**Kick-off: FPV quadcopter with camera gimbal**

Our dealers' customers film outdoors with small action cameras. They want to fly by live picture and bring home steady footage. We need a quadcopter with a stabilised camera mount, about 1,500 a year.

**What it carries and plugs into**
- Action camera: 59 x 41 x 21 mm, 100 g, mini USB port in its left end.
- Customers' four-cell packs: 14.8 V, 3,300 mAh, 115 x 46 x 30 mm, 350 g, XT60 plug.

**What it must do**
- Take-off mass with camera and pack: 2 kg at most.
- Full thrust of 11 N from each rotor; 920 W at full power.
- Hover for 8 minutes with the camera.
- Keep the camera level through 30 degrees of roll each way, and aim it 90 degrees up or down, in flight.
- With the craft level and the camera looking ahead, no propeller may show in a picture 100 degrees wide.
- Give the pilot a fixed forward view, switchable in flight to the filming camera, out to 2 km in line of sight.
- Fly home by itself if the radio link is lost.
- Land on flat ground at 0.5 m/s, camera level, without the camera or its mount touching.

**Use and repair**
Dry weather, grass and gravel. Owners will crash it. Dealers want to sell spares that an owner can fit: a broken arm must come off with hand tools and no soldering.

**Our side**
We are a small multirotor maker and assemble by hand at the bench. This volume pays for a few small, simple tools, not for dedicated tooling on every part.

## Design

**What the numbers ask for**

I plan on 1.65 kg without the camera, so 1.75 kg at take-off. That weighs 17.2 N. Four rotors at 11 N give 44 N, or 2.6 times the weight, and still 2.2 times at the 2 kg limit. Full power is 920 W / 14.8 V = 62 A, which sizes the supply. A hover needs 4.3 N per rotor. On a 230 mm propeller that is about 28 W of ideal power each, 112 W in all. With roughly half lost in propellers, motors and controllers, I allow 16 A.

**Keeping propellers out of the picture**

The obvious layout is a square with the motors 282 mm apart, which leaves 52 mm between the discs. With the lens on the gimbal's roll axis, 34 mm ahead of the front motors, the nearer disc then starts about 37 degrees from straight ahead. The brief needs 50. Moving the gimbal further forward would cure that, but would add nose weight.

I spread the front motors to 426 mm instead and keep 282 mm between the front and rear motor on each side. The nearer disc now starts at about 64 degrees, and at about 60 wherever the lens sits in the camera's width. The rear motors stand 351 mm apart.

The gimbal makes the nose heavy, so the pack lies in the tail, its middle 82 mm behind the origin. Putting it at the origin would move the centre of gravity forward by 350 x 82 / 1,750 = 16 mm. As laid out, I estimate the centre of gravity 14 mm ahead of the centre of thrust, so the front rotors carry about 55 % of the weight.

**A frame that is also the wiring**

Carbon plates would be stiffer, but they conduct, and they would need a separate distribution board and more loose wiring. I make both frame plates from 1.6 mm FR4 circuit board. The lower one distributes the supply. The upper one carries the gimbal controller, the video overlay and the camera switch. They stand 38 mm apart on seven turned aluminium spacers. The pack on its 1 mm pad takes 31 mm of that height.

**Arms meant to be replaced**

A tube arm needs a root clamp, a motor mount and a leg. At 6,000 arms a year I expect a mould to pay, so one piece in PA6-GF30 does all of it: root, lattice beam, motor seat and foot. Two 2.5 mm rails and a 2.2 mm spine carry the bending. At the first lattice bay, 11 N x 159 mm = 1.75 N m. With a second moment of about 410 mm⁴ and 5.1 mm to the outer fibre, that is some 22 MPa, against roughly 100 MPa for the moist material. The foot's openings need one side slide; everything else draws up and down.

Six brass inserts take the frame screws, four above and two below. The speed controller clips under the beam, largely in the propeller's downwash.

**Rotors**

A bought 2216 outrunner of 900 rpm/V gives 0.0106 N m per ampere, so 0.16 N m at 15 A. Torque follows thrust, so a front rotor needs about 0.07 N m in a hover, against 0.13 rated. The propeller is a catalogue 9 x 5 inch one, because balanced blades with thin trailing edges are no job for a small mould. Each is clamped on an M5 stud by a cone nut. The two clockwise rotors have left-hand threads, so drag tightens every nut.

**Steadying the camera**

Servos with linkages are cheap, but half a degree of play moves a 1,920-pixel picture, 100 degrees wide, by about 10 pixels. Direct-drive gimbal motors have no gear play. An inertial sensor on the camera cage closes both loops.

Roll comes first: a motor behind the camera turns a fork. Tilt sits in the fork, with its motor outside the right arm. A one-armed fork would be lighter, but the second arm holds a 10 x 19 x 5 mm bearing whose hollow journal lets the sensor cable pass along the tilt axis.

I estimate fork, cage and camera at 90 + 58 + 100 = 248 g. Slots let the fork slide 2 mm each way on the roll motor. The 24 g of that motor's base and stator stay on the axis, so this trims 2.2 N x 2 mm = 4.4 N mm. A camera 5 mm off the tilt axis asks 1 N x 5 mm = 5 N mm of the tilt motor. I expect each motor to hold 30 N mm. The roll motor's two bearings, 13 mm apart, carry the fork's overhang at no more than about 10 N each in steady flight.

Ten hollow silicone dampers separate the gimbal from the frame. I estimate that it swings at 15 Hz across and 70 Hz fore and aft, below the rotors' 120 Hz in a hover. Softer dampers would isolate better but let the cage sink further in a landing.

Tilt needs more than 90 degrees each way, because the craft leans in flight. I limit its lean to 30 degrees in the flight controller. Pointing straight up with the nose down, or straight down with the nose up, then takes at most 90 + 30 = 120 degrees. Stops at 93 up and 107 down would fall short with the nose more than 3 degrees down or 17 up.

Pins stop roll at 35 degrees each way, and tilt at 123, to spare the leads when the power is off. The tilt pin meets two lugs that reach out in front of the cage's right wall.

**Supply, picture and compass**

The XT60 plug is the only switch. Three 25 A fuses side by side guard the pack, and each motor has a 30 A controller. The upper plate's small sockets hang at its edges, and no two are alike, so a lead cannot go into the wrong one.

A fixed board camera beside the gimbal gives the pilot's view. At 2 km and 5.8 GHz the path loses 114 dB. A 25 mW transmitter would leave -100 dBm before aerial gain; 2 W leaves -81 dBm, so I take 2 W.

The GPS module holds the compass. With 62 A in a lead pair 3.6 mm apart, the stray field 50 mm away, on the upper plate, would be about 18 µT, over a third of the earth's. On a mast, 83 mm above that plate, the compass is about 120 mm away and sees about 3 µT.

**How the rest is made**

Dies for the gimbal's aluminium parts do not pay at 1,500 sets. They are flat 6061 shapes, milled from plate, with shoulders and dowels to align the joints and side threads tapped in jigs. Hubs, washers, nuts, spacers and the mast's socket and dish are turned. The dampers share one rubber mould.

**Assembly and service**

Wires, spacers and flight controller go on the lower plate first. The arms follow with motors and hubs fitted, then controllers and clips, the finished gimbal, the pilot camera and the upper plate, which already carries the mast's foot and socket. Transmitter, receiver and the rest of the mast go on top. The battery slides in from the tail against two rubber-sleeved spacers, and the propellers go on last.

To change an arm, the owner undoes six frame screws, unplugs three motor leads, unclips the controller, cuts the ties and moves the motor over.

**Check against the brief**

- Mass: met by estimate, 1.75 kg against 2 kg.
- Thrust of 11 N: to be tested. It needs about half of each motor's 222 W to reach the air. As I count on half being lost, there is no margin: if the thrust falls short, a larger propeller is needed.
- 920 W: not met yet. 62 A, even if only in bursts, is above the plug's 60 A rating. Either the plug's maker confirms such bursts, or I must ask for a larger plug on the packs.
- Hover: to be tested. 80 % of 3.3 Ah at 16 A gives 9.9 minutes against 8, or 8.7 with the electronics' 2.3 A on top.
- Gimbal range: met by the stops, measured from the horizon. Tilt has 123 degrees each way against 120 at the steepest lean, and roll has 35 against 30. It is still to be tested that the flight controller holds the lean to 30 degrees, that the sensor cable stands the twist, and that the footage comes out steady. On the ground the cage's left corner meets the floor at about 20 degrees of roll.
- Clear picture: met, at least about 59 degrees each side against 50.
- Pilot's view: switching is provided; the 2 km is to be tested. 2 W at 5.8 GHz needs a radio licence in many countries. Where our dealers sell, and what is allowed there, is still to be asked.
- Flying home: the equipment is fitted; to be tested.
- Landing: to be tested on flat ground, not met yet on grass and gravel. The level cage stands 13.7 mm above the floor, and I estimate that 0.5 m/s uses 11 to 13 mm. From about 0.6 m/s it touches. The 1 to 3 mm left over are too little for grass and gravel, so the arms need longer feet before release.
- Camera and pack: both fit. The camera has 4 mm beside it for its plug and the sensor cable.
- Arm change: met without soldering, but one screw of the front right arm lies under the taped-on transmitter, whose lead runs through that arm's root and must be unplugged too.
- Low pack: to be tested. Nothing cuts it off, since the craft would fall. The pilot must heed the warning at 14 V. In case he or she does not, the flight controller, which gets the pack's voltage from the power unit, is set to land the craft by itself at 13.6 V, or 3.4 V a cell, with the pilot still able to steer it clear of people. Flight tests before release must show that this works, and that the charge left at 13.6 V is enough to land from the greatest height flown.
- Tools: open. Arm, controller clip, aerial holder and dampers take a mould each. The arm's is over 200 mm long and has a slide, so it is neither small nor simple, and its price must be quoted and agreed first.

design.py (build123d, millimetres) builds the pieces and their assembly, and ends with product, the parts list, where each made piece names the folder of its shop programs. Its other words: bodies: what moves as one, the first standing still; joins: how the copies of a body hold; joints: a tree, each at 0 in the pose drawn; stops: copies that meet at the end of a range; cables: drawn only; order: each copy with the way it comes from, and how far; show: about six seconds of the product at work; yearly: how many are made in a year; spec: the ratings, loads, sizes and flows of such a product; drives: what moves each axis; tools: tool points with their payload; balances: it walks, flies, swims or balances. Part 1 of 3:

FILE: design.py
"""FPV quadcopter with a two-axis camera gimbal. The nose points to -x, the craft's right side to +y."""
from functools import cache
from math import atan, cos, degrees, hypot, pi, radians, sin, tan

from build123d import *


# Threads: pitch and clearance hole
PITCH = {2: 0.4, 2.5: 0.45, 3: 0.5, 5: 0.8}
CLEAR = {2: 2.4, 2.5: 2.9, 3: 3.4}
SUNK_HEAD = 6.72  # ISO 10642 M3
DOWEL_D, DOWEL_L = 2, 6  # ISO 2338 m6, pressed into an H7 hole of one part
DOWEL_SLOT = (2.4, 2.04)  # it slips into this slot of the other, which runs square to the joint's shoulder
SPRING_PIN_WALL, SPRING_PIN_SLIT, SPRING_PIN_LEAD = 0.4, 0.24, (0.45, 0.2)  # ISO 8752, as it sits in a hole of DOWEL_D
DRAFT = 0.6
LEAD_IN = 0.3
ABOVE = (Align.CENTER, Align.CENTER, Align.MIN)
BELOW = (Align.CENTER, Align.CENTER, Align.MAX)

# Frame: two circuit boards on seven spacers and four arms
BOARD = 1.6
LOWER_Z = 21  # the level cage stands 13.7 over the floor, more than arms and dampers give in a landing at 0.5 m/s
GAP = 38
DECK = LOWER_Z + BOARD
ROOF = DECK + GAP
TOP = ROOF + BOARD
PLATE_HOLE = 2.7
NOSE_X = -117.5
SPACER_D, SPACER_THREAD = 5, 6
MID_X, TAIL_X, TAIL_Y = 92, 154, 30.5
STOP_X, STOP_Y = 20, 14.5
STOP_SPACERS = [(STOP_X, side * STOP_Y) for side in (1, -1)]  # the battery is pushed in against these
BUFFER_D = 9  # a rubber tube on each keeps the pack's soft end off the metal
SPACERS = [(NOSE_X, -47), *[(x, side * TAIL_Y) for x in (MID_X, TAIL_X) for side in (1, -1)], *STOP_SPACERS]
FRONT_ROOT, FRONT_SWEEP = (-81, 53), 21.5
REAR_ROOT, REAR_SWEEP = (26, 43), 39.5
ARMS = {name: Pos(x, side * y, ROOF) * Rot(0, 0, side * (90 + sweep))
        for name, (x, y), sweep, side in [("front right", FRONT_ROOT, FRONT_SWEEP, 1), ("front left", FRONT_ROOT, FRONT_SWEEP, -1),
                                          ("rear left", REAR_ROOT, -REAR_SWEEP, -1), ("rear right", REAR_ROOT, -REAR_SWEEP, 1)]}
# Plate outlines: corners (x, y, radius)
FLANK = [(-69, 64, 4), (-27, 37, 65), (17, 58.5, 3), (42.5, 36.5, 3), (58, 28.5, 30),
         (MID_X - 7, 28.5, 3), (MID_X, 37, 4.2), (MID_X + 7, 28.5, 3)]
TAIL_LUG = [(TAIL_X - 7, 28.5, 3), (TAIL_X, 37, 4.2), (TAIL_X + 7, 28.5, 3), (170, 26, 8)]
TAIL_TAB = [(170, -26, 9), (157, -35, 5), (135, -35, 2.5), (131, -28.5, 3)]
NOSE = [(-98, -54, 8), (-104, -54.5, 8), (-119, -61.5, 15), (-155.5, -62, 3), (-155.5, -45, 3), (-121.5, -45, 18),
        (-121.5, 52.5, 2), (-100, 53, 8)]
ROOT_WINDOW, ROOT_WINDOW_U = (20, 14, 4), -6.5
VIEW_SLOT_W = 5.5
VIEW_SLOTS = [(-31, 9, 18), (-31, -9, 18), (-31, 0, 30)]  # x, y, length
STRAP_W, STRAP_T = 16, 1.2
STRAP_X, STRAP_SLOT, STRAP_SLOT_Y = (76, 124), (19, 2.4), 23.9
# Solder pads of the lower plate: all lie on its top, so that nothing live is bare on the belly
LEAD_PADS, LEAD_LAND = [(-20, 37.5), (-6, 37.5)], 9  # plus, minus
SUPPLY_D, RELIEF_AT, RELIEF_HOLE = 3.6, (62, 24.3), 3  # a tie through this hole takes the pull off the supply lead's pads
ESC_PADS, ESC_LAND, ESC_WIRE_D = [(-13, 4), (-13, -4)], 5.5, 2.8  # in an arm's frame: plus, minus
UNIT_PADS, UNIT_LAND = [(-62, -15), (-62, -20)], 3
# Sockets with 1.25 mm pitch, one kind to each lead, so that no plug fits another's socket
SOCKET_PITCH = 1.25
SOCKET_BODIES = {"PicoBlade": (3, 3.6, 4.7, 5.7), "JST GH": (4.5, 4.25, 4.1, 7.3)}  # length beyond the pins, width, height, height with the plug
# (x, y, family, pins): they hang under the upper plate's edges, where a finger reaches them in the closed frame
SOCKETS = {"roll": (-114, -14, "PicoBlade", 3), "tilt": (-114, -23.5, "PicoBlade", 4), "sensor": (-114, -33, "PicoBlade", 5),
           "pilot": (-106, -47, "JST GH", 3), "overlay": (-53, 47, "JST GH", 4), "video": (-40, 42, "JST GH", 5), "supply": (-53, -45, "JST GH", 6)}
DECK_SOCKET = (-46, -29, *SOCKETS["supply"][2:])
SHIELD, SHIELD_T, SHIELD_AT = (26.2, 26.2, 5.1), 0.2, (-31, -27.5)  # over the converters
HEADER_PITCH, HEADER_PINS, HEADER_W, HEADER_H = 2.54, 10, 5.8, 16.5  # Molex KK 254, keyed by its back wall
RECEIVER_HEADER, CONTROLLER_HEADER = (96, 0), (-8, -30)

# Arm, in its own frame: x along it from the outer root screws, z = 0 on its root
ARM_REACH, SEAT_RISE, SEAT_T = 172, 3.6, 4
ARM_EDGE = [(-4.5, 17.3, 2.5), (82, 8.6, 520), (191.5, 22.2, 19.2)]
ARM_DEPTH, RAIL_T, RIB_T, SPINE_T, RIB_DEPTH = 9.5, 2.5, 1.7, 2.2, 7.5
ARM_SIDE = [(-8, 0, 0), (95, 0, 400), (146, SEAT_RISE, 100), (196, SEAT_RISE, 0), (196, SEAT_RISE - SEAT_T, 0),
            (155, SEAT_RISE - SEAT_T, 15), (141, -4, 40), (102, -ARM_DEPTH, 60), (8, -ARM_DEPTH, 20), (4.5, -GAP, 0), (-8, -GAP, 0)]
ARM_EDGE_R = 1.1
LATTICE = (12.5, 153)
NODE_0, NODE_PITCH, NODES, NODE_SPREAD, POCKET_R = 15, 29.4, 5, 12, 0.7
ROOT_DECK, ROOT_WALL, ROOT_WALL_DEPTH = 3, (2, 4.6), 24
ROOT_FILLET = RAIL_T / 2  # inside corners where the root's wall, deck and rails meet
OUTER_HOLES = [(0, 12), (0, -12)]
INNER_HOLES = [(-20.5, 8.5), (-20.5, -8.5)]
TONGUE_EDGE = [(-3, 14.5, 0), (-25, 12.3, 4.5)]
TONGUE_WINDOW, TONGUE_WINDOW_U = (19, 13, 5), -8.5
INSERT_D, INSERT_L = 3.5, 4  # the M2.5 heat-set insert's specified hole; its knurl stands proud of this and melts into the wall
BOSS_D, BOSS_H, LEG_CORE = 6.8, 6, 2.8
SEAT_HOLE, SEAT_HOLE_V = 8, 14
SEAT_CORES, SEAT_CORE_W, SEAT_CORE_DEPTH = [(161, 11), (181.7, 8)], 3.4, 4.6  # pockets over the foot (x, length)
FOOT_TOP, FOOT_SOLE, FOOT_R = (154, 190, 6.6), (156, 167, 5.2), 2.2  # from, to, thickness
FOOT_WINDOWS = [[(157.6, -3, 2), (184.6, -3, 2), (176.4, -25, 2), (158.3, -25, 2)],
                [(158.4, -28, 2), (175.3, -28, 2), (164.8, -56, 1.5), (159.3, -56, 1.5)]]

# Speed controller and its clip, in the arm's frame
ESC_SECTIONS = [(32, 13, 4), (45, 26, 8), (90, 26, 8), (104, 12, 4)]  # x, width, thickness
ESC_T, BULLET_PITCH = 8, 3.6
CLIP_U, CLIP_W, CLIP_T, CLIP_HALF, CLIP_LIP, CLIP_BARB = 75, 10, 1.5, 12.3, 5, 0.8
CLIP_FLARE = 0.8  # the walls lean in on the controller's upper edges
CLIP_ROOM, CLIP_CATCH = 0.25, 30  # the lips clear the rails; each barb's sloped back springs 0.2 onto its rail's inner edge and takes up the play
CLIP_WINDOW, CLIP_WINDOW_Z = (6, 6.5), (-4.4, -13)
TIE_W, TIE_T, TIE_HEAD = 2.5, 0.9, (4.6, 4.4, 3.4)

# Outrunner motors, 12 slots and 14 magnets
MOTOR_D, CAN_T, MAGNET_T, STATOR_D, TUBE_D = 27.8, 1, 1.6, 22, 9
SHAFT_D, SHAFT_PLAY, SHAFT_FLAT = 3, 0.02, 1.3
MOTOR_BEARING = (7, 3)
BASE_T, CLIP_RECESS, CIRCLIP = 4.5, 0.8, (2.3, 6, 0.6)
TEETH, MAGNETS, COIL_END = 12, 14, 2
BASE_HOLES = [(9.5, 0), (-9.5, 0), (0, 8), (0, -8)]  # the 16 x 19 mm M3 pattern
CAP_HOLES = [(6 * cos(radians(a)), 6 * sin(radians(a))) for a in (0, 120, 240)]  # M2 on a 12 mm circle
FLIGHT_MOTOR = dict(length=34, skirt=6, stack=(10, 26), cap=29.5)
GIMBAL_MOTOR = dict(length=22, skirt=7.5, stack=(9, 17), cap=19.3)
MOTOR_TURN, TILT_SHAFT_OUT, PILOT_OUT = 40, 11, 2

# Catalogue propeller 23 x 12.5 cm, and its hub, washer and nut
PROP_D, PROP_PITCH, PROP_HUB_D, PROP_HUB_H, PROP_BORE = 230, 125, 18, 8, 5.05
PROP_RECESS = (4.7, 6.5, 5)  # inner and outer radius, depth
BLADE = [(6, 11.5, 3.5, 3.6), (14, 14, 8.4, 3.2), (24, 16.6, None, 2.7), (36, 17.8, None, 2.3), (50, 17.6, None, 2),
         (70, 15.2, None, 1.7), (90, 11.7, None, 1.4), (105, 8.8, None, 1.25), (116, 6.6, None, 1.15)]  # radius, width, rise (None: by the pitch), thickness
BLADE_CAMBER, TIP_R = 0.035, 4.5
TRAILING_EDGE = 0.3  # the section is an aerofoil with a round nose, thickest a third of the way back
PROP_ANGLES = {"front right": 44, "front left": 132, "rear left": 43, "rear right": 157}
HUB_D, HUB_H, HUB_FLOOR, HUB_COUNTERBORE, STUD_D, STUD_L, STUD_PLAIN = 18, 7, 2.5, 4.2, 5, 18, 7
WASHER_D, WASHER_T, WASHER_BORE = 15, 2.5, 5.2
NUT_D, NUT_H, NUT_BARREL, NUT_TIP_D, NUT_THREAD, NUT_HOLE, NUT_HOLE_Z = 11, 17, 4, 3, 8.5, 2.5, 13.5

# Gimbal, in a frame whose origin lies where the roll and tilt axes cross
TILT_X, ROLL_Y, AXIS_Z = -168, 22.5, DECK + GAP / 2
ROLL, TILT = -13, -105
MOUNT = Pos(TILT_X, ROLL_Y, AXIS_Z)
FORK_SHIFT = 2  # to the right of the roll axis: with the camera in, the fork balances in the middle of its slots
FORK = MOUNT * Rot(ROLL, 0, 0) * Pos(0, FORK_SHIFT, 0)
CAGE = FORK * Rot(0, TILT, 0)
CAGE_HALF, CAGE_DEPTH, LID_T, WALL_T, WALL_W, CAGE_SCREW_X = 24, 20, 2.5, 4, 12, 3.4
ACTION_CAMERA_W = 59  # it lies against the right wall, which leaves 4 on the left for its plug and the sensor cable
RIGHT_WALL, LEFT_WALL = 19.5, -43.5  # inner faces
# Each joint between the tilt bearings has a shoulder that squares and places it one way, and a dowel that places it the other
LID_REBATE, ARM_REBATE = 0.6, 0.8
WALL_HALF = CAGE_HALF + LID_REBATE
CAGE_DOWELS = [(0, RIGHT_WALL + WALL_T / 2), (0, LEFT_WALL - WALL_T / 2)]
CAGE_SCREWS = [(x, y) for _, y in CAGE_DOWELS for x in (CAGE_SCREW_X, -CAGE_SCREW_X)]
LID_OVERHANG, LID_WINDOW_W = 0.7, 10
ROOF_WINDOW, FLOOR_WINDOWS = (7, 17), [(-28, 22), (4, 22)]  # y, length
WALL_BOSS_D, WALL_SLOT, WALL_SLOT_Z = 17, (7, 4), 13.5
FLANGE_D, FLANGE_H, GRUB_Y, GRUB_ANGLES = 14, 3.7, 25.4, (0, -90)
BEARING = (10, 19, 5)  # 6800
SHOULDER_D, JOURNAL_D, JOURNAL_BORE = 12, BEARING[0] - SHAFT_PLAY, 8
BUSH_BORE, BUSH_L, BUSH_FLANGE = 7, 6, (12, 0.5)  # two line the journal, where the sensor cable twists
RIGHT_ARM, RIGHT_ARM_T, LEFT_ARM, LEFT_ARM_T = 27.5, 3.5, -50, 5  # inner faces
ARM_BORE, ARM_COUNTERBORE = 7, (6.2, 1.8)
ARM_HEAD_D, REGISTER_D, REGISTER_H = 30, MOTOR_D + 0.05, 1  # the right arm's rim centres the tilt motor
RING_D, PINCH_X, PINCH_H, SLIT_W = 24, 15, 6.5, 2
CABLE_HOLE, LEAD_SLOT, CABLE_BEVEL = (24, 7), (26, 15, 5), 0.6  # x and size, in the left and in the right arm
BEAM_H, CROSS_X, CROSS_T, FORK_END, FORK_SCREW_Z = 14, 37.5, 3, 44, 3.8
CROSS_DISC, CROSS_END, BALANCE, CROSS_NOTCH = 30, 7.8, 4, (-35, 4.5, 4.5)  # notch: y, width, depth
FORK_DOWEL = ((CROSS_X + FORK_END) / 2, 0)
FORK_SCREWS = [(FORK_DOWEL[0], z) for z in (FORK_SCREW_Z, -FORK_SCREW_Z)]
# End stops spare the leads when the power is off: the cross plate meets two pins of the frame carrier, two lugs of the right wall a pin of its arm
ROLL_STOP, ROLL_PIN_DROP, ROLL_PIN_L, ROLL_PIN_BOSS = 35, 16.7, 16, 4.4
ROLL_PIN_Y = (ROLL_PIN_DROP * cos(radians(ROLL_STOP)) - (BEAM_H + DOWEL_D) / 2) / sin(radians(ROLL_STOP))
ROLL_PINS = [(side * ROLL_PIN_Y, -ROLL_PIN_DROP) for side in (1, -1)]
TILT_MIDDLE, TILT_SWING, TILT_PIN_R, TILT_LUG = 0, 123, 16, (7, 4)
TILT_PIN = (TILT_PIN_R * cos(radians(TILT_MIDDLE)), TILT_PIN_R * sin(radians(TILT_MIDDLE)))
SENSOR_Y, SENSOR_BOARD, SENSOR_SCREWS, SENSOR_BOSS_H, SENSOR_BOSS = -22, (19, 28, 1), 10, 3.6, 8
SENSOR_CHANNEL, SENSOR_WAY = 12.5, (-6, 4.5, 9)  # way through the roof: x, length, width
SENSOR_SOCKET_X, LINK_SOCKET_X, SMALL_SOCKET = -1, 6.5, (4.2, 3)  # depth, height
CARRIER_X = NOSE_X - TILT_X
WEB_T, LUG_T, LUG_Y, LUG_W, LUG_H = 2, 5, 24.5, 6, 5.5
CARRIER_HALF, CARRIER_BORE = 30, 30
DAMPER_D, DAMPER_NECK, DAMPER_FLANGE, DAMPER_BODY = 9, 6, 1.2, 7
# Hollow bulbs of 40 (green), 45 (orange) and 50 (red) Shore A: the gimbal swings on them at about 15 Hz across and 70 Hz fore and aft,
# under the rotors' 120 Hz in a hover
DAMPER_BULB, DAMPER_WALL = 8, 1
ORANGE_DAMPERS = [(17, 12.5), (-17, 12.5)]
RED_DAMPERS = [(25.5, 8), (-25.5, 8)]
GREEN_DAMPERS = [(y, -z) for y, z in ORANGE_DAMPERS + RED_DAMPERS] + [(20.5, 0), (-20.5, 0)]
DAMPER_HOLES = ORANGE_DAMPERS + RED_DAMPERS + GREEN_DAMPERS
WEB_X = CARRIER_X - LUG_T / 2
REAR_X = WEB_X + WEB_T + DAMPER_BODY
BELL_X = CROSS_X + CROSS_T + GIMBAL_MOTOR["length"]
BRACKET_FEET = [(a * 9.5, b * 14.8) for a in (1, -1) for b in (1, -1)]
BRACKET_T, BRACKET_FOOT_D, BRACKET_DISC = 2.5, 5, 19
CAGE_STRAP_Y, CROSS_TIES, WALL_TIE_Z = -8, (19, -23.5, -42), 20.5

# Pilot camera: a 32 x 32 mm board with an M12 lens
PILOT_X, PILOT_Y = -152, -53.5
PILOT_PLATE_W, TAB_W, TAB_PLAY, PILOT_WINDOW = 35, 10, 0.3, 17
TAB_LAND = (8.5, 1.4)  # a solder fillet in front of each tab fixes the plate to the frame
PILOT_BOARD, PILOT_HOLES, PILOT_POST, TIE_HOLE = 32, 14, 2, 3
LENS_THREAD, LENS_PITCH, LENS_MOUNT_H, LENS_FOOT, LENS_TIP = 12, 0.5, 11, 5, 22.5
LENS_RING, LENS_HEAD, LENS_CAP_T = (14.4, 2), (14, 6), 0.8  # diameter, length

# Equipment
FOAM, TAPE = (22, 11, 3), (20, 14, 1)
CONTROLLER, CONTROLLER_X = (45.5, 32.5, 18.5), -24
SERVO_PLUG, SERVO_BAY = (14, 2.2, 7.6), 2.5
POWER_UNIT, POWER_UNIT_X = (27.5, 39.5, 10), -84
LAMP, OVERLAY, UNDER_ARM_U = (25, 25, 7), (33, 27, 8), 53
RECEIVER, RECEIVER_X = (42, 22, 6), 58
BATTERY, BATTERY_PAD = (115, 46, 30), (100, 40, 1)  # the pack lies on a non-slip pad
STRAPPED_H = BOARD + BATTERY_PAD[2] + BATTERY[2]
BATTERY_X = STOP_X + BUFFER_D / 2 + BATTERY[0] / 2  # with the camera, it sets the centre of gravity 14 ahead of the centre of thrust
TRANSMITTER, TRANSMITTER_AT = (42, 58.5, 17), (-81, 3)
SMA_X, SMA_Z, ELBOW_L, AERIAL_LEAN = -13.5, 10.5, 18, 17
SMA_D, SMA_DEPTH, SMA_L, COAX_D = 6.35, 6, 9, 4.2  # SMA, 1/4-36
AERIAL_HEAD, AERIAL_AXIS, AERIAL_TURN = (-8, -11, 59.5), (-0.3, -0.2, 1), 57
LOBE_R, LOBE_SKEW, LOBE_WIRE, LOBE_HUB = 15.5, 25, 1, (7.2, 8)
MAST_X, MAST_D, MAST_PLAY, PUCK_Z, PUCK_D, PUCK_TURN = 5, 4, 0.05, TOP + 83, 48.5, 203
CROSS_FOOT, FOOT_SLOT, FOOT_SLOT_R, FOOT_SCREW_Y = (39, 10, 3), (10, 3), 12, 15.5
MAST_SOCKET_D, MAST_SOCKET_H, MAST_SOCKET_BORE, MAST_SOCKET_THREAD, MAST_SOCKET_BEVEL = 9, 20, 10, 6, 1.5
DISH_D, DISH_T, DISH_BOSS, DISH_H, DISH_BORE, DISH_FILLET = 22, 1.5, 7, 11, 8, 2
HOLDER, HOLDER_X, HOLDER_WALL, HOLDER_BACK, HOLDER_BEVEL = (22, 31, 9), 24, 1.8, 4.5, 5
HOLDER_HOLES, HOLDER_HOLE_D = [(-6, 9.5), (-6, -9.5)], 2
TUBE_RISE, TUBE_D_OUT, TUBE_WALL, TUBE_L, TUBE_IN = 41, 3, 0.7, 98, 5
XT60, XT60_PITCH = (16, 8, 15.5), 7.2
XT60_PLUS, XT60_MINUS = (XT60[2] - XT60_PITCH) / 2, (XT60[2] + XT60_PITCH) / 2  # on both halves, minus is the contact at the bevelled edge
PACK_LEAD_D, SLEEVE_L, SLEEVE_T = 4.2, 22, 0.4


def rounded(corners):
    """A flat face from corners (x, y, radius)."""
    spots = [Vector(x, y) for x, y, _ in corners]
    runs = []
    for k, (_, _, r) in enumerate(corners):
        p = spots[k]
        a, b = (spots[k - 1] - p).normalized(), (spots[(k + 1) % len(spots)] - p).normalized()
        half = radians(a.get_angle(b)) / 2
        runs.append((p + a * (r / tan(half)), p + (a + b).normalized() * (r / sin(half) - r), p + b * (r / tan(half)), r))
    edges = []
    for (start, middle, end, r), following in zip(runs, runs[1:] + runs[:1]):
        if r:
            edges.append(Edge.make_three_point_arc(start, middle, end))
        if (following[0] - end).length > 1e-6:
            edges.append(Edge.make_line(end, following[0]))
    face = Face(Wire(edges))
    return face if face.normal_at().Z > 0 else -face


def both_sides(corners):
    """The corners and their mirror image across x."""
    return corners + [(x, -y, r) for x, y, r in reversed(corners)]


def spot(place, x=0, y=0, z=0):
    return tuple((place * Pos(x, y, z)).position)


def way(place, x=0, y=0, z=0):
    return tuple((place * Pos(x, y, z)).position - place.position)


def facing(at, direction, x_dir=None):
    """A place whose z axis points along direction."""
    return Plane(origin=at, x_dir=x_dir, z_dir=direction).location


def across_x(x):
    return Plane.YZ.offset(x)


def across_y(y):
    """A sketch plane at y that shows x and z; its normal is -y."""
    return Plane.XZ.offset(-y)


def drilled(d, depth):
    """A blind hole down from z = 0, with the drill's point."""
    with BuildPart() as hole:
        with BuildSketch(Plane.XZ):
            Polygon((0, 0), (0, -depth - 0.3 * d), (d / 2, -depth), (d / 2, 0), align=None)
        revolve(axis=Axis.Z)
    return hole.part


def tap_drill(d, depth):
    """Diameter and depth of the core hole for a thread of this depth."""
    return d - PITCH[d], depth + 2 * PITCH[d]


def tapped(d, depth):
    """A blind metric thread down from z = 0."""
    with BuildPart() as hole:
        Cylinder(d / 2, depth, align=BELOW)
        add(drilled(*tap_drill(d, depth)))
    return hole.part


def dowel_hole(depth):
    """A blind reamed hole down from z = 0, for a dowel that stands this deep in it."""
    return drilled(DOWEL_D, depth + 1)


# ---------------------------------------------------------------- frame
def arm_holes(holes):
    return [spot(place, u, v)[:2] for place in ARMS.values() for u, v in holes]


CARRIER_SCREWS = [(NOSE_X, ROLL_Y + side * LUG_Y) for side in (1, -1)]
FOOT_SCREWS = [(MAST_X, side * FOOT_SCREW_Y) for side in (1, -1)]
UPPER_SCREWS = [at for at in SPACERS if at not in STOP_SPACERS] + CARRIER_SCREWS + arm_holes(OUTER_HOLES + INNER_HOLES)
LOWER_SCREWS = SPACERS + CARRIER_SCREWS + arm_holes(OUTER_HOLES)


def plate_outline(upper):
    """The routed edge of a frame plate with its windows and slots."""
    tail = TAIL_LUG + TAIL_TAB if upper else both_sides(TAIL_LUG)
    with BuildSketch() as outline:
        add(rounded(FLANK + tail + both_sides(FLANK)[len(FLANK):] + NOSE))
        with Locations((PILOT_X, PILOT_Y)):
            SlotOverall(TAB_W + BOARD + 2 * TAB_PLAY, BOARD + TAB_PLAY, rotation=90, mode=Mode.SUBTRACT)
        if upper:
            with Locations(*[Pos(0, 0, -ROOF) * place * Pos(ROOT_WINDOW_U, 0) for place in ARMS.values()]):
                RectangleRounded(*ROOT_WINDOW, mode=Mode.SUBTRACT)
            for x, y, length in VIEW_SLOTS:
                with Locations((x, y)):
                    SlotOverall(length, VIEW_SLOT_W, mode=Mode.SUBTRACT)
        else:
            with Locations(*[(x, side * STRAP_SLOT_Y) for x in STRAP_X for side in (1, -1)]):
                SlotOverall(*STRAP_SLOT, mode=Mode.SUBTRACT)
    return outline.sketch


def make_upper_plate():
    with BuildPart() as plate:
        extrude(plate_outline(True), BOARD)
        with Locations(*UPPER_SCREWS, *STOP_SPACERS, *FOOT_SCREWS):
            Hole(PLATE_HOLE / 2)
    return plate.part


def make_lower_plate():
    with BuildPart() as plate:
        extrude(plate_outline(False), BOARD)
        for places, d in ((LOWER_SCREWS, PLATE_HOLE), ([RELIEF_AT], RELIEF_HOLE)):
            with Locations(*places):
                Hole(d / 2)
    return plate.part


def make_spacer():
    with BuildPart() as spacer:
        Cylinder(SPACER_D / 2, GAP, align=ABOVE)
        chamfer(spacer.edges().filter_by(GeomType.CIRCLE), LEAD_IN)
        with Locations(Pos(0, 0, GAP), Rot(180, 0, 0)):
            add(tapped(2.5, SPACER_THREAD), mode=Mode.SUBTRACT)
    return spacer.part


def arm_inside(start, end, rail=RAIL_T):
    """What lies between the rails from start to end."""
    with BuildSketch() as inside:
        add(rounded(both_sides(ARM_EDGE)))
        offset(amount=-rail)
        with Locations(((start + end) / 2, 0)):
            Rectangle(end - start, 100, mode=Mode.INTERSECT)
    return inside.sketch


def arm_hollow(plan, depth, coved):
    """A drafted hollow from below, up to depth under the root. Its corners are rounded, and if coved the edges of its roof too."""
    with BuildPart() as hollow:
        extrude(Pos(0, 0, -GAP - 1) * plan, GAP + 1 - depth, taper=DRAFT)
        roof = hollow.faces().sort_by(Axis.Z)[-1].edges()
        corners = hollow.edges().filter_by(lambda e: abs((e % 0.5).Z) > 0.9 and e.center().X < LATTICE[0])
        fillet(corners + roof if coved else corners, ROOT_FILLET)
    return hollow.part


@cache
def lattice_pockets():
    """The triangular openings between rails, spine and diagonal ribs."""
    slant = degrees(atan(2 * NODE_SPREAD / NODE_PITCH))
    with BuildSketch() as pattern:
        add(arm_inside(*LATTICE))
        Rectangle(4 * ARM_REACH, SPINE_T, mode=Mode.SUBTRACT)
        with Locations(*[(NODE_0 + k * NODE_PITCH, 0) for k in range(NODES)]):
            for side in (1, -1):
                Rectangle(1.8 * NODE_PITCH, RIB_T, rotation=side * slant, mode=Mode.SUBTRACT)
    pockets = []
    for face in pattern.faces().filter_by(lambda f: f.area > 15):
        ring = [edge @ 0 for edge in face.outer_wire().order_edges()]
        ring = [p for k, p in enumerate(ring) if (p - ring[k - 1]).length > 2 * POCKET_R and (ring[k - 1] - p).get_angle(ring[(k + 1) % len(ring)] - p) < 165]
        pockets.append(Solid.extrude_taper(Pos(0, 0, -ARM_DEPTH - 1) * rounded([(p.X, p.Y, POCKET_R) for p in ring]), (0, 0, ARM_DEPTH + SEAT_RISE + 2), DRAFT))
    return pockets


def foot_windows(reach):
    """The two openings of the foot, which widen toward +y up to reach."""
    return [Solid.extrude_taper(across_y(reach) * rounded(corners), (0, -reach - FOOT_TOP[2], 0), DRAFT) for corners in FOOT_WINDOWS]


def seat_pin():
    """A large hole of the motor seat; the middle one opens into the foot's window."""
    low = FOOT_WINDOWS[0][0][1] - 0.5
    return Solid.make_cone(SEAT_HOLE / 2, SEAT_HOLE / 2 + 0.15, SEAT_RISE + 1 - low, Plane.XY.offset(low))


def seat_holes():
    return [spot(Pos(ARM_REACH, 0) * Rot(0, 0, MOTOR_TURN), x, y)[:2] for x, y in BASE_HOLES]


@cache
def make_arm():
    under_seat = SEAT_RISE - SEAT_T
    with BuildPart() as foot:
        for (start, end, thick), z in ((FOOT_TOP, under_seat + 1), (FOOT_SOLE, -ROOF)):
            with BuildSketch(Plane.XY.offset(z)):
                with Locations(((start + end) / 2, 0)):
                    RectangleRounded(end - start, thick, FOOT_R)
        loft()
        fillet(foot.edges().group_by(Axis.Z)[0], FOOT_R - 1)
        add(foot_windows(FOOT_TOP[2]), mode=Mode.SUBTRACT)
    with BuildPart() as arm:
        # beam: the plan, drafted, cut to the side view
        extrude(Pos(0, 0, SEAT_RISE + 1) * rounded(both_sides(ARM_EDGE)), GAP + SEAT_RISE + 2, dir=(0, 0, -1), taper=DRAFT)
        extrude(Plane.XZ * rounded(ARM_SIDE), 30, both=True, mode=Mode.INTERSECT)
        flanks = arm.faces().filter_by(lambda f: abs(f.normal_at().Z) < 0.02 and f.center().X > 0)
        rims = [e for e in ShapeList(set(flanks.edges())) if sum(e in f.edges() for f in flanks) == 1 and e.center().X > 0 and e.center().Z > 1 - GAP]
        fillet(rims, ARM_EDGE_R)
        # hollows under the root and between the rails, and the lattice
        add(arm_hollow(arm_inside(ROOT_WALL[1], LATTICE[0] - RIB_T), ROOT_DECK, True), mode=Mode.SUBTRACT)
        add(arm_hollow(arm_inside(ROOT_WALL[1] + 2, LATTICE[1], RAIL_T - 0.5), RIB_DEPTH, False), mode=Mode.SUBTRACT)
        for end, depth in ((ROOT_WALL[0], ROOT_DECK), (ROOT_WALL[1] + 2, ROOT_WALL_DEPTH)):
            with BuildSketch() as between_legs:
                with Locations((end - 10, 0)):
                    Rectangle(20, 2 * OUTER_HOLES[0][1])
            add(arm_hollow(between_legs.sketch, depth, True), mode=Mode.SUBTRACT)
        add(lattice_pockets(), mode=Mode.SUBTRACT)
        # tongue under the upper plate, and the bosses of the six inserts
        extrude(rounded(both_sides(TONGUE_EDGE)), ROOT_DECK, dir=(0, 0, -1), taper=DRAFT)
        for holes, depth in ((OUTER_HOLES, GAP), (INNER_HOLES, BOSS_H)):
            with Locations(*[(u, v, -depth) for u, v in holes]):
                Cone(BOSS_D / 2, BOSS_D / 2 + depth * tan(radians(DRAFT)), depth - ROOT_DECK / 2, align=ABOVE)
        with BuildSketch(Plane.XY.offset(-BOSS_H - 1)):
            with Locations((TONGUE_WINDOW_U, 0)):
                RectangleRounded(*TONGUE_WINDOW)
        extrude(amount=BOSS_H + 2, taper=DRAFT, mode=Mode.SUBTRACT)
        with Locations(*INNER_HOLES):
            Hole(INSERT_D / 2)
        with Locations(*OUTER_HOLES, *[Pos(u, v, -GAP) * Rot(180, 0, 0) for u, v in OUTER_HOLES]):
            Cylinder(INSERT_D / 2, INSERT_L + 1, align=BELOW, mode=Mode.SUBTRACT)
            Cone(LEG_CORE / 2, LEG_CORE / 2 + 0.2, GAP / 2, align=BELOW, mode=Mode.SUBTRACT)
        # foot and motor seat
        add(foot.part)
        with Locations(*[(ARM_REACH, v) for v in (-SEAT_HOLE_V, 0, SEAT_HOLE_V)]):
            add(seat_pin(), mode=Mode.SUBTRACT)
        with BuildSketch(Plane.XY.offset(SEAT_RISE)):
            for x, length in SEAT_CORES:
                with Locations((x, 0)):
                    SlotOverall(length, SEAT_CORE_W)
        extrude(amount=-SEAT_CORE_DEPTH, taper=2 * DRAFT, mode=Mode.SUBTRACT)
        with Locations(*seat_holes()):
            Hole(CLEAR[3] / 2)
    return arm.part


def make_esc_clip():
    """Its width runs along z; y is the arm's height."""
    low, outer, lip = -ARM_DEPTH - ESC_T, CLIP_HALF + CLIP_T, CLIP_HALF - CLIP_LIP
    top, catch = CLIP_ROOM + CLIP_T, (CLIP_BARB + CLIP_ROOM) / tan(radians(CLIP_CATCH))
    half = [(outer + CLIP_FLARE, low - CLIP_T, 1.8), (outer, top, 1.8), (lip, top, 1), (lip, -CLIP_BARB, 0.3), (lip + 1, -CLIP_BARB, 0.3),
            (lip + 1 + catch, CLIP_ROOM, 1), (CLIP_HALF, CLIP_ROOM, 0.4), (CLIP_HALF + CLIP_FLARE, low, 0.4)]  # the barbs drop in behind the rails
    with BuildPart() as clip:
        extrude(rounded(half + [(-x, y, r) for x, y, r in reversed(half)]), CLIP_W / 2, both=True, taper=DRAFT)
        extrude(clip_windows(), 2 * outer, both=True, mode=Mode.SUBTRACT)
    return clip.part


def clip_windows():
    with BuildSketch(Plane.YZ) as windows:
        with Locations(*[(z, 0) for z in CLIP_WINDOW_Z]):
            RectangleRounded(CLIP_WINDOW[1], CLIP_WINDOW[0], 0.8)
    return windows.sketch


# ---------------------------------------------------------------- propellers
def blade_line(row, side, hand):
    """Points from trailing to leading edge: side 1 on the back, -1 on the face."""
    r, width, rise, thick = row
    rise = rise or width * PROP_PITCH / (2 * pi * r)
    points = []
    for t in (0, 0.15, 0.35, 0.55, 0.72, 0.86, 0.95, 0.99, 1):
        swell = 2.6 * t * (1 - t) ** 0.5
        height = TRAILING_EDGE * (1 - t) + (thick - TRAILING_EDGE / 3) * swell
        z = rise * (t - 0.5) + BLADE_CAMBER * width * 4 * t * (1 - t) + side * height / 2 * hypot(1, rise / width)
        points.append(Vector(r, hand * width * (t - 0.5), z - BLADE_CAMBER * width / 2))
    return points


def blade(hand):
    sections = []
    for row in BLADE:
        skin = blade_line(row, 1, hand) + blade_line(row, -1, hand)[-2::-1]
        sections.append(Wire([Edge.make_spline(skin, parameters=list(range(len(skin)))), Edge.make_line(skin[-1], skin[0])]))
    tip, width = PROP_D / 2, BLADE[-1][1]
    with BuildPart() as wing:
        add(Solid.make_loft(sections))
        plan = [(0, -PROP_HUB_D, 0), (tip, -PROP_HUB_D, 0), (tip, -width / 4, 0), (tip - 1, width / 2 + 0.6, TIP_R), (tip - 30, width / 2 + 8, 0), (0, PROP_HUB_D, 0)]
        extrude(rounded([(x, hand * y, r) for x, y, r in plan]), PROP_HUB_H + 2, both=True, mode=Mode.INTERSECT)  # rounds the leading corner
    return wing.part


def propeller(hand):
    """hand 1 turns anticlockwise seen from above. The origin is the middle of the hub."""
    inner, outer, depth = PROP_RECESS
    edge = PROP_HUB_D / 2 - PROP_HUB_H / 2 * tan(radians(2))
    with BuildPart() as prop:
        with BuildSketch(Plane.XZ):
            Polygon((0, -PROP_HUB_H / 2), (edge, -PROP_HUB_H / 2), (PROP_HUB_D / 2, 0), (edge, PROP_HUB_H / 2), (0, PROP_HUB_H / 2), align=None)
        revolve(axis=Axis.Z)
        with PolarLocations(0, 2):
            add(blade(hand))
        with BuildSketch(Plane.XZ):
            with Locations(((inner + outer) / 2, (depth - PROP_HUB_H) / 2)):
                Trapezoid(outer - inner, depth, 88)
        revolve(axis=Axis.Z, mode=Mode.SUBTRACT)
        Hole(PROP_BORE / 2)
    return prop.part


def make_right_propeller():
    return propeller(1)


def make_left_propeller():
    return propeller(-1)


def make_prop_hub():
    with BuildPart() as hub:
        Cylinder(HUB_D / 2, HUB_H, align=ABOVE)
        Cylinder(STUD_D / 2, HUB_H + STUD_L, align=ABOVE)
        chamfer(hub.edges().filter_by(GeomType.CIRCLE).filter_by(lambda e: e.radius > STUD_D), LEAD_IN)
        chamfer(hub.edges().group_by(Axis.Z)[-1], 2 * LEAD_IN)
        with Locations(*[(x, y, HUB_H) for x, y in CAP_HOLES]):
            CounterBoreHole(CLEAR[2] / 2, HUB_COUNTERBORE / 2, HUB_H - HUB_FLOOR)
        with Locations(Rot(180, 0, 0)):
            add(drilled(SHAFT_D, PILOT_OUT + 1), mode=Mode.SUBTRACT)  # centres on the motor's shaft
    return hub.part


def make_left_hand_hub():
    """For the clockwise rotors: its stud is M5 left-hand, so that the propeller's drag tightens the nut."""
    return make_prop_hub()


def make_prop_washer():
    with BuildPart() as washer:
        Cylinder(WASHER_D / 2, WASHER_T, align=ABOVE)
        chamfer(washer.edges().group_by(Axis.Z)[-1], WASHER_T / 2)
        Hole(WASHER_BORE / 2)
    return washer.part


def cone_profile():
    with BuildSketch() as half:
        with BuildLine():
            side = Polyline((0, NUT_H), (0, 0), (NUT_D / 2, 0), (NUT_D / 2, NUT_BARREL))
            ogive = TangentArc((NUT_D / 2, NUT_BARREL), (NUT_TIP_D / 2 + 1, NUT_H), tangent=(0, 1))
            Line(ogive @ 1, side @ 0)
        make_face()
        fillet(half.vertices().group_by(Axis.Y)[-1].sort_by(Axis.X)[-1], NUT_TIP_D / 2)
    return half.sketch


def make_cone_nut():
    with BuildPart() as nut:
        revolve(Plane.XZ * cone_profile(), Axis.Z)
        with Locations(Rot(180, 0, 0)):
            add(tapped(STUD_D, NUT_THREAD), mode=Mode.SUBTRACT)
        with Locations(facing((0, 0, NUT_HOLE_Z), (1, 0, 0))):
            Hole(NUT_HOLE / 2)  # for a tommy bar
    return nut.part


def make_left_hand_nut():
    """Tapped M5 left-hand."""
    return make_cone_nut()


# ---------------------------------------------------------------- gimbal
def cage_lid():
    """The outline of the cage's roof and floor."""
    right, left = RIGHT_WALL + WALL_T + LID_OVERHANG, LEFT_WALL - WALL_T - LID_OVERHANG
    edge, narrow = CAGE_DEPTH / 2, WALL_W / 2 + 0.5
    half = [(narrow, left, 2), (edge, left + 8, 6), (edge, right - 8, 6), (narrow, right, 2)]
    return rounded(half + [(-x, y, r) for x, y, r in reversed(half)])


def lid_rebates():
    """Where the walls stand on roof and floor."""
    with BuildSketch() as rebates:
        for y, side in ((RIGHT_WALL, 1), (LEFT_WALL, -1)):
            with Locations((0, y + side * WALL_T)):
                Rectangle(CAGE_DEPTH, 2 * WALL_T)
    return rebates.sketch


def lid_dowel_slots():
    with BuildSketch() as slots:
        with Locations(*CAGE_DOWELS):
            SlotOverall(*DOWEL_SLOT, rotation=90)
    return slots.sketch


SENSOR_HOLES = [(0, SENSOR_Y + side * SENSOR_SCREWS) for side in (1, -1)]
PAD_HALF = SENSOR_CHANNEL / 2 + SENSOR_BOSS


def make_cage_roof():
    with BuildPart() as pads:  # two of them carry the sensor board, and slope down to the roof
        with BuildSketch():
            with GridLocations(1, SENSOR_CHANNEL + SENSOR_BOSS + SENSOR_BOSS_H, 1, 2):
                RectangleRounded(CAGE_DEPTH, SENSOR_BOSS + SENSOR_BOSS_H, 1.5)
        extrude(amount=SENSOR_BOSS_H)
        with BuildSketch(Plane.YZ):
            Trapezoid(2 * (PAD_HALF + SENSOR_BOSS_H), SENSOR_BOSS_H, 45, align=(Align.CENTER, Align.MIN))
        extrude(amount=CAGE_DEPTH, both=True, mode=Mode.INTERSECT)
    with BuildPart() as roof:
        extrude(cage_lid(), LID_T)
        with Locations((0, SENSOR_Y, LID_T)):
            add(pads.part)
        extrude(lid_rebates(), LID_REBATE, mode=Mode.SUBTRACT)
        with BuildSketch():
            with Locations((0, ROOF_WINDOW[0])):
                RectangleRounded(LID_WINDOW_W, ROOF_WINDOW[1], 4)
            with Locations((SENSOR_WAY[0], SENSOR_Y)):
                RectangleRounded(*SENSOR_WAY[1:], 2)
        extrude(amount=LID_T, mode=Mode.SUBTRACT)
        with Locations(*CAGE_SCREWS):
            Hole(CLEAR[2.5] / 2)
        extrude(lid_dowel_slots(), LID_T, mode=Mode.SUBTRACT)
        with Locations(*SENSOR_HOLES):
            Hole(2.5 / 2)
    return roof.part


def make_cage_floor():
    with BuildPart() as floor:
        with BuildSketch():
            add(cage_lid())
            for y, length in FLOOR_WINDOWS:
                with Locations((0, y)):
                    RectangleRounded(LID_WINDOW_W, length, 4, mode=Mode.SUBTRACT)
        extrude(amount=LID_T)
        extrude(Pos(0, 0, LID_T) * lid_rebates(), -LID_REBATE, mode=Mode.SUBTRACT)
        with Locations(*CAGE_SCREWS):
            Hole(CLEAR[2.5] / 2)
        extrude(lid_dowel_slots(), LID_T, mode=Mode.SUBTRACT)
    return floor.part


WALL_THREAD, WALL_DOWEL_IN = 4.8, DOWEL_L - LID_T + LID_REBATE
WALL_TAPS = [((x, side * WALL_HALF, WALL_T / 2), (0, side, 0)) for x in (CAGE_SCREW_X, -CAGE_SCREW_X) for side in (1, -1)]
WALL_DOWELS = [((0, side * WALL_HALF, WALL_T / 2), (0, side, 0)) for side in (1, -1)]
GRUB_TAPS = [((FLANGE_D / 2 * cos(radians(a)), FLANGE_D / 2 * sin(radians(a)), GRUB_Y - RIGHT_WALL), (cos(radians(a)), sin(radians(a)), 0)) for a in GRUB_ANGLES]


def cage_wall():
    """A side wall lying flat, its inner face on z = 0, tapped and dowelled for roof and floor."""
    with BuildPart() as wall:
        with BuildSketch() as outline:
            Rectangle(WALL_W, 2 * WALL_HALF)
            Circle(WALL_BOSS_D / 2)
            fillet(outline.vertices().filter_by(lambda v: 1 < abs(v.Y) < WALL_BOSS_D), 5)
            with Locations((0, WALL_SLOT_Z), (0, -WALL_SLOT_Z)):
                SlotOverall(*WALL_SLOT, rotation=90, mode=Mode.SUBTRACT)
        extrude(amount=WALL_T)
        with Locations(*[facing(*tap) for tap in WALL_TAPS]):
            add(tapped(2.5, WALL_THREAD), mode=Mode.SUBTRACT)
        with Locations(*[facing(*mouth) for mouth in WALL_DOWELS]):
            add(dowel_hole(WALL_DOWEL_IN), mode=Mode.SUBTRACT)
    return wall.part


def make_right_wall():
    with BuildPart() as wall:
        add(cage_wall())
        Cylinder(FLANGE_D / 2, WALL_T + FLANGE_H, align=ABOVE)
        face = TILT_PIN_R * sin(radians(TILT_SWING)) - DOWEL_D / 2
        with BuildSketch(Plane.XY.offset(WALL_T)):  # the lugs of the tilt stop reach out in front of the wall
            with Locations(*[(-CAGE_DEPTH / 2, side * (face - TILT_LUG[1] / 2)) for side in (1, -1)]):
                Rectangle(*TILT_LUG, align=(Align.MIN, Align.CENTER))
        extrude(amount=FLANGE_H)
        Hole(SHAFT_D / 2)
        with Locations(*[facing(*tap) for tap in GRUB_TAPS]):
            Cylinder(2 / 2, FLANGE_D / 2 - 0.5, align=BELOW, mode=Mode.SUBTRACT)
    return wall.part


SHOULDER_Z = LEFT_WALL - LEFT_ARM


def make_left_wall():
    with BuildPart() as wall:
        add(cage_wall())
        Cylinder(SHOULDER_D / 2, SHOULDER_Z, align=ABOVE)
        Cylinder(JOURNAL_D / 2, SHOULDER_Z + BEARING[2], align=ABOVE)
        chamfer(wall.edges().group_by(Axis.Z)[-1], LEAD_IN)
        Hole(JOURNAL_BORE / 2)
        chamfer(wall.edges().filter_by(GeomType.CIRCLE).filter_by(lambda e: abs(2 * e.radius - JOURNAL_BORE) < 0.01), LEAD_IN)
    return wall.part


def arm_rebate():
    """Where a gimbal arm takes the cross plate's end."""
    with BuildSketch() as rebate:
        with Locations((CROSS_X, 0)):
            Rectangle(BEAM_H, 2 * BEAM_H, align=(Align.MIN, Align.CENTER))
    return rebate.sketch


def arm_dowel_slot():
    with BuildSketch() as slot:
        with Locations(FORK_DOWEL):
            SlotOverall(*DOWEL_SLOT)
    return slot.sketch


def make_right_arm():
    """Lying flat, its inner face on z = 0."""
    r = ARM_HEAD_D / 2
    with BuildPart() as arm:
        with BuildSketch():
            add(rounded(both_sides([(-r, r, r), (7, r, 14), (22, BEAM_H / 2, 20), (FORK_END, BEAM_H / 2, 2)])))
            with Locations((LEAD_SLOT[0], 0)):
                SlotOverall(*LEAD_SLOT[1:], mode=Mode.SUBTRACT)
        extrude(amount=RIGHT_ARM_T + REGISTER_H)
        with Locations((0, 0, RIGHT_ARM_T)):
            Cylinder(REGISTER_D / 2, REGISTER_H, align=ABOVE, mode=Mode.SUBTRACT)
        extrude(arm_rebate(), ARM_REBATE, mode=Mode.SUBTRACT)
        extrude(arm_dowel_slot(), RIGHT_ARM_T + REGISTER_H, mode=Mode.SUBTRACT)
        with Locations(TILT_PIN):
            Hole(DOWEL_D / 2)
        Hole(ARM_BORE / 2)
        with Locations(*[Pos(x, y) * Rot(180, 0, 0) for x, y in BASE_HOLES]):
            CounterBoreHole(CLEAR[3] / 2, ARM_COUNTERBORE[0] / 2, ARM_COUNTERBORE[1])
        with Locations(*FORK_SCREWS):
            Hole(CLEAR[2.5] / 2)
    return arm.part


def make_left_arm():
    """Lying flat, its inner face on z = 0. A screw across the slit pinches the bearing."""
    with BuildPart() as arm:
        with BuildSketch() as outline:
            Circle(RING_D / 2)
            add(rounded(both_sides([(0, PINCH_H, 0), (FORK_END, PINCH_H, 2)])))
            fillet(outline.vertices().filter_by(lambda v: abs(v.Y) > 1 and 1 < v.X < RING_D), 3)
            Circle(BEARING[1] / 2, mode=Mode.SUBTRACT)
            Rectangle(CABLE_HOLE[0], SLIT_W, align=(Align.MIN, Align.CENTER), mode=Mode.SUBTRACT)
            with Locations((CABLE_HOLE[0], 0)):
                Circle(CABLE_HOLE[1] / 2, mode=Mode.SUBTRACT)
        extrude(amount=LEFT_ARM_T)
        extrude(arm_rebate(), ARM_REBATE, mode=Mode.SUBTRACT)
        extrude(arm_dowel_slot(), LEFT_ARM_T, mode=Mode.SUBTRACT)
        with Locations(Pos(CABLE_HOLE[0], 0, LEFT_ARM_T), Pos(CABLE_HOLE[0], 0) * Rot(180, 0, 0)):
            Cone(CABLE_HOLE[1] / 2, CABLE_HOLE[1] / 2 + CABLE_BEVEL, CABLE_BEVEL, align=BELOW, mode=Mode.SUBTRACT)
        with Locations(*FORK_SCREWS):
            Hole(CLEAR[2.5] / 2)
        with Locations(facing((PINCH_X, 0, LEFT_ARM_T / 2), (0, 1, 0))):
            Cylinder(CLEAR[2] / 2, PINCH_H + 1, align=ABOVE, mode=Mode.SUBTRACT)
            Cylinder(2 / 2, PINCH_H + 1, align=BELOW, mode=Mode.SUBTRACT)
    return arm.part


CROSS_THREAD = 5.3
CROSS_ENDS = [(RIGHT_ARM + ARM_REBATE, 1), (LEFT_ARM - ARM_REBATE, -1)]

CROSS_TAPS = [((y, z, x - CROSS_X), (side, 0, 0)) for y, side in CROSS_ENDS for x, z in FORK_SCREWS]
CROSS_DOWELS = [((y, 0, FORK_DOWEL[0] - CROSS_X), (side, 0, 0)) for y, side in CROSS_ENDS]
ROLL_MOTOR_HOLES = [(x - FORK_SHIFT, y) for x, y in BASE_HOLES]


def make_cross_plate():
    """Lying flat, its front face on z = 0; x runs to the right."""
    with BuildPart() as plate:
        with BuildSketch() as outline:
            with Locations(((RIGHT_ARM + LEFT_ARM) / 2, 0)):
                Rectangle(RIGHT_ARM - LEFT_ARM + 2 * ARM_REBATE, BEAM_H)
            with Locations((-FORK_SHIFT, 0)):
                Circle(CROSS_DISC / 2)
                Circle(ARM_BORE / 2, mode=Mode.SUBTRACT)
            fillet(outline.vertices().filter_by(lambda v: abs(v.Y) > 1 and abs(v.X + FORK_SHIFT) < CROSS_DISC / 2), 5)
            with Locations((CROSS_NOTCH[0], BEAM_H / 2)):
                SlotOverall(2 * CROSS_NOTCH[2], CROSS_NOTCH[1], rotation=90, mode=Mode.SUBTRACT)
            with Locations(*ROLL_MOTOR_HOLES):  # the fork slides sideways on these to balance
                SlotCenterToCenter(BALANCE, CLEAR[3], mode=Mode.SUBTRACT)
        extrude(amount=CROSS_T)
        with Locations(*[(y - side * CROSS_END / 2, 0) for y, side in CROSS_ENDS]):
            Box(CROSS_END, BEAM_H, FORK_END - CROSS_X, align=ABOVE)
        with Locations(*[facing(*tap) for tap in CROSS_TAPS]):
            add(tapped(2.5, CROSS_THREAD), mode=Mode.SUBTRACT)
        with Locations(*[facing(*mouth) for mouth in CROSS_DOWELS]):
            add(dowel_hole(DOWEL_L / 2), mode=Mode.SUBTRACT)
    return plate.part


LUG_THREAD = 4
LUG_TAPS = [((a * LUG_Y, b * GAP / 2, LUG_T / 2), (0, b, 0)) for a in (1, -1) for b in (1, -1)]


def make_frame_carrier():
    """Stands between the frame plates; lying flat, its front face on z = 0."""
    with BuildPart() as carrier:
        with BuildSketch():
            RectangleRounded(2 * CARRIER_HALF + 1, GAP, 2)
        extrude(amount=WEB_T)
        with BuildSketch():
            with GridLocations(2 * LUG_Y, GAP - LUG_H, 2, 2):
                RectangleRounded(LUG_W, LUG_H, 0.5)
            with Locations(*ROLL_PINS):
                Circle(ROLL_PIN_BOSS / 2)
        extrude(amount=LUG_T)
        with Locations(*ROLL_PINS):
            Hole(DOWEL_D / 2)
        Hole(CARRIER_BORE / 2 + 0.5)
        with Locations(*DAMPER_HOLES):
            Hole(DAMPER_NECK / 2)
        with Locations(*[facing(*tap) for tap in LUG_TAPS]):
            add(tapped(2.5, LUG_THREAD), mode=Mode.SUBTRACT)
    return carrier.part


def make_motor_carrier():
    """Floats on the dampers behind the frame carrier"""
    half = BRACKET_FEET[0][1] + BRACKET_FOOT_D / 2 + 0.2
    with BuildPart() as carrier:
        extrude(rounded(both_sides([(-CARRIER_HALF - 0.5, 11, 5), (-21, half, 6), (21, half, 6), (CARRIER_HALF + 0.5, 11, 5)])), WEB_T)
        Hole(CARRIER_BORE / 2)
        with Locations(*DAMPER_HOLES):
            Hole(DAMPER_NECK / 2)
        with Locations(*BRACKET_FEET):
            Hole(CLEAR[2] / 2)
    return carrier.part


BRACKET_H = BELL_X + BRACKET_T - REAR_X - WEB_T


def make_roll_bracket():
    """Holds the roll motor's bell; lying on its back, with its feet up"""
    x, y = BRACKET_FEET[0]
    with BuildPart() as bracket:
        with BuildSketch() as spider:
            Circle(BRACKET_DISC / 2)
            for side in (1, -1):
                SlotCenterToCenter(2 * hypot(x, y), BRACKET_FOOT_D, rotation=side * degrees(atan(y / x)))
            fillet(spider.vertices().filter_by(lambda v: abs(hypot(v.X, v.Y) - BRACKET_DISC / 2) < 0.01 and abs(v.Y) > 1), 2)
        extrude(amount=BRACKET_T)
        with Locations(*BRACKET_FEET):
            Cylinder(BRACKET_FOOT_D / 2, BRACKET_H, align=ABOVE)
            Hole(2 / 2)
        with Locations(*CAP_HOLES):
            Hole(CLEAR[2] / 2)
        Hole(SHAFT_D / 2)  # centres on the motor's shaft
    return bracket.part


def make_damper():
    """Its middle at the origin, its axis along z; the front head, toward -z, is closed."""
    neck, body, bulb = DAMPER_NECK / 2, DAMPER_BODY / 2, DAMPER_BULB / 2
    seat, end, r = body + WEB_T, body + WEB_T + DAMPER_FLANGE, DAMPER_D / 2
    bore, hollow = neck - DAMPER_WALL, bulb - DAMPER_WALL
    half = [(r, end, 0.7), (r, seat, 0), (neck, seat, 0), (neck, body, 0), (bulb, body, 0.5)]
    inside = [(bore, -seat, 0.5), (bore, DAMPER_WALL - body, 0.5), (hollow, DAMPER_WALL + 0.5 - body, 0.8),
              (hollow, body - DAMPER_WALL - 0.5, 0.8), (bore, body - DAMPER_WALL, 0.5), (bore, end, 0)]
    with BuildPart() as damper:
        with BuildSketch(Plane.XZ):
            add(rounded(both_sides(half) + [(0, -end, 0), (0, -seat, 0)] + inside))
        revolve(axis=Axis.Z)
    return damper.part


def pilot_outline():
    """The pilot camera's plate lying flat; x runs to the right, y up."""
    w, h, tab = PILOT_PLATE_W / 2, GAP / 2, TAB_W / 2
    shoulder = [(w, h, 3), (tab + 1, h, 0), (tab + 1, h - 1, 0.5), (tab, h - 1, 0.5), (tab, h + BOARD, 0)]  # reliefs beside the tabs
    with BuildSketch() as outline:
        add(rounded(both_sides(shoulder + [(-x, y, r) for x, y, r in reversed(shoulder)])))
        RectangleRounded(PILOT_WINDOW, PILOT_WINDOW, 1.5, mode=Mode.SUBTRACT)
    return outline.sketch


PILOT_SCREWS = [(PILOT_HOLES, side * PILOT_HOLES) for side in (1, -1)]
PILOT_TIES = [(-PILOT_HOLES, side * PILOT_HOLES) for side in (1, -1)]


def make_pilot_plate():
    with BuildPart() as plate:
        extrude(pilot_outline(), BOARD)
        for places, d in ((PILOT_SCREWS, CLEAR[2]), (PILOT_TIES, TIE_HOLE)):
            with Locations(*places):
                Hole(d / 2)
    return plate.part


def sensor_outline():
    with BuildSketch() as outline:
        RectangleRounded(*SENSOR_BOARD[:2], 2)
    return outline.sketch


def make_sensor_board():
    with BuildPart() as board:
        extrude(sensor_outline(), SENSOR_BOARD[2])
        with Locations((0, SENSOR_SCREWS), (0, -SENSOR_SCREWS)):
            Hole(PLATE_HOLE / 2)
    return board.part


# ---------------------------------------------------------------- mast and aerial holder
def make_mast_foot():
    length, width, thick = CROSS_FOOT
    with BuildPart() as foot:
        with BuildSketch() as cross:
            for turn in (0, 90):
                RectangleRounded(length, width, 3.5, rotation=turn)
            fillet(cross.vertices().filter_by(lambda v: hypot(v.X, v.Y) < width), 3.5)
            with PolarLocations(FOOT_SLOT_R, 4):
                SlotOverall(*FOOT_SLOT, mode=Mode.SUBTRACT)
        extrude(amount=thick)
        with Locations(Rot(180, 0, 0)):
            CounterSinkHole(CLEAR[3] / 2, SUNK_HEAD / 2, counter_sink_angle=90)
    return foot.part


def make_mast_socket():
    with BuildPart() as socket:
        Cylinder(MAST_SOCKET_D / 2, MAST_SOCKET_H, align=ABOVE)
        chamfer(socket.edges().group_by(Axis.Z)[-1], MAST_SOCKET_BEVEL)
        with Locations((0, 0, MAST_SOCKET_H)):
            add(drilled(MAST_D + MAST_PLAY, MAST_SOCKET_BORE), mode=Mode.SUBTRACT)
        with Locations(Rot(180, 0, 0)):
            add(tapped(3, MAST_SOCKET_THREAD), mode=Mode.SUBTRACT)
    return socket.part


def make_mast_dish():
    """Its seat for the puck on z = 0, its boss toward +z."""
    with BuildPart() as dish:
        Cylinder(DISH_D / 2, DISH_T, align=ABOVE)
        Cylinder(DISH_BOSS / 2, DISH_H, align=ABOVE)
        fillet(dish.edges().filter_by(GeomType.CIRCLE).group_by(Axis.Z)[1].sort_by(SortBy.RADIUS)[0], DISH_FILLET)
        with Locations((0, 0, DISH_H)):
            add(drilled(MAST_D + MAST_PLAY, DISH_BORE), mode=Mode.SUBTRACT)
    return dish.part


TUBE_MOUTHS = [((HOLDER[0] / 2 - HOLDER_BACK / 2 - 0.1, side * (HOLDER[1] - HOLDER_BEVEL) / 2, HOLDER[2] - HOLDER_BEVEL / 2),
                (0, side * cos(radians(TUBE_RISE)), sin(radians(TUBE_RISE)))) for side in (1, -1)]


def holder_shell():
    """The aerial holder as moulded, before the holes for its tubes are drilled."""
    length, width, height = HOLDER
    with BuildPart() as shell:
        with BuildSketch():
            RectangleRounded(length, width, 1.5)
        extrude(amount=height, taper=1)
        with BuildSketch(Plane.YZ):
            with Locations((0, height / 2)):
                Trapezoid(width + 2 * (height - HOLDER_BEVEL), height, 45)
        extrude(amount=length, both=True, mode=Mode.INTERSECT)
        with BuildSketch():
            with Locations(((HOLDER_WALL - HOLDER_BACK) / 2, 0)):
                RectangleRounded(length - HOLDER_WALL - HOLDER_BACK, width - HOLDER_BEVEL - 2, 1.5)
        extrude(amount=height - HOLDER_WALL - 0.5, taper=3, mode=Mode.SUBTRACT)
        with Locations(*HOLDER_HOLES):
            Hole(HOLDER_HOLE_D / 2)
    return shell.part


def make_aerial_holder():
    with BuildPart() as holder:
        add(holder_shell())
        with Locations(*[facing(*mouth) for mouth in TUBE_MOUTHS]):
            Cylinder(TUBE_D_OUT / 2 + MAST_PLAY / 2, TUBE_IN, align=ABOVE, mode=Mode.SUBTRACT)
            add(drilled(TUBE_D_OUT + MAST_PLAY, TUBE_IN), mode=Mode.SUBTRACT)
            Cylinder(TUBE_D_OUT / 2 - TUBE_WALL, 3 * TUBE_IN, align=BELOW, mode=Mode.SUBTRACT)
    return holder.part


def make_aerial_tube():
    with BuildPart() as tube:
        Cylinder(TUBE_D_OUT / 2, TUBE_L, align=ABOVE)
        Hole(TUBE_D_OUT / 2 - TUBE_WALL)
    return tube.part


# ---------------------------------------------------------------- bought motors, their mounting face on z = 0
def motor_base(motor, ribbed):
    r, seat = MOTOR_D / 2, MOTOR_BEARING[0] / 2
    top = motor["stack"][1]
    with BuildPart() as base:
        Cylinder(r, motor["skirt"], align=ABOVE)
        chamfer(base.edges().group_by(Axis.Z)[0], LEAD_IN if ribbed else 2)
        with Locations((0, 0, BASE_T)):
            Cylinder(r - 1.5, top, align=ABOVE, mode=Mode.SUBTRACT)
        with PolarLocations(9, 4, 45):
            Hole(2.3)  # vents
        Cylinder(TUBE_D / 2, top, align=ABOVE)
        with Locations(*BASE_HOLES):
            Hole(3 / 2)
        with Locations(*[(0, 0, z) for z in ((2.6, 4.4, 6.2) if ribbed else (2.9, 4.7))]):
            Torus(r + 0.1, 0.55 if ribbed else 0.4, mode=Mode.SUBTRACT)
        with Locations(Rot(0, 0, 0 if ribbed else 180 - MOTOR_TURN) * Pos(r, 0, 3.2)):  # boot of the three leads
            Box(1 if ribbed else 10, 7.5, 3.6)
        Hole(seat - 1)
        Cylinder(seat, CLIP_RECESS + MOTOR_BEARING[1], align=ABOVE, mode=Mode.SUBTRACT)
        with Locations((0, 0, top)):
            Cylinder(seat, MOTOR_BEARING[1], align=BELOW, mode=Mode.SUBTRACT)
    return base.part


TOOTH_W, YOKE_R, SHOE_R = 1.8, 5.7, 10.1


def motor_stator(motor):
    low, high = motor["stack"]
    with BuildPart() as stator:
        with BuildSketch(Plane.XY.offset(low)):
            Circle(STATOR_D / 2)
            Circle(SHOE_R, mode=Mode.SUBTRACT)
            with PolarLocations(SHOE_R, TEETH, 180 / TEETH):
                Rectangle(3, 1.3, mode=Mode.SUBTRACT)
            with PolarLocations((YOKE_R + SHOE_R) / 2, TEETH):
                Rectangle(SHOE_R - YOKE_R + 0.6, TOOTH_W)
            Circle(YOKE_R)
            Circle(TUBE_D / 2, mode=Mode.SUBTRACT)
        extrude(amount=high - low)
    return stator.part
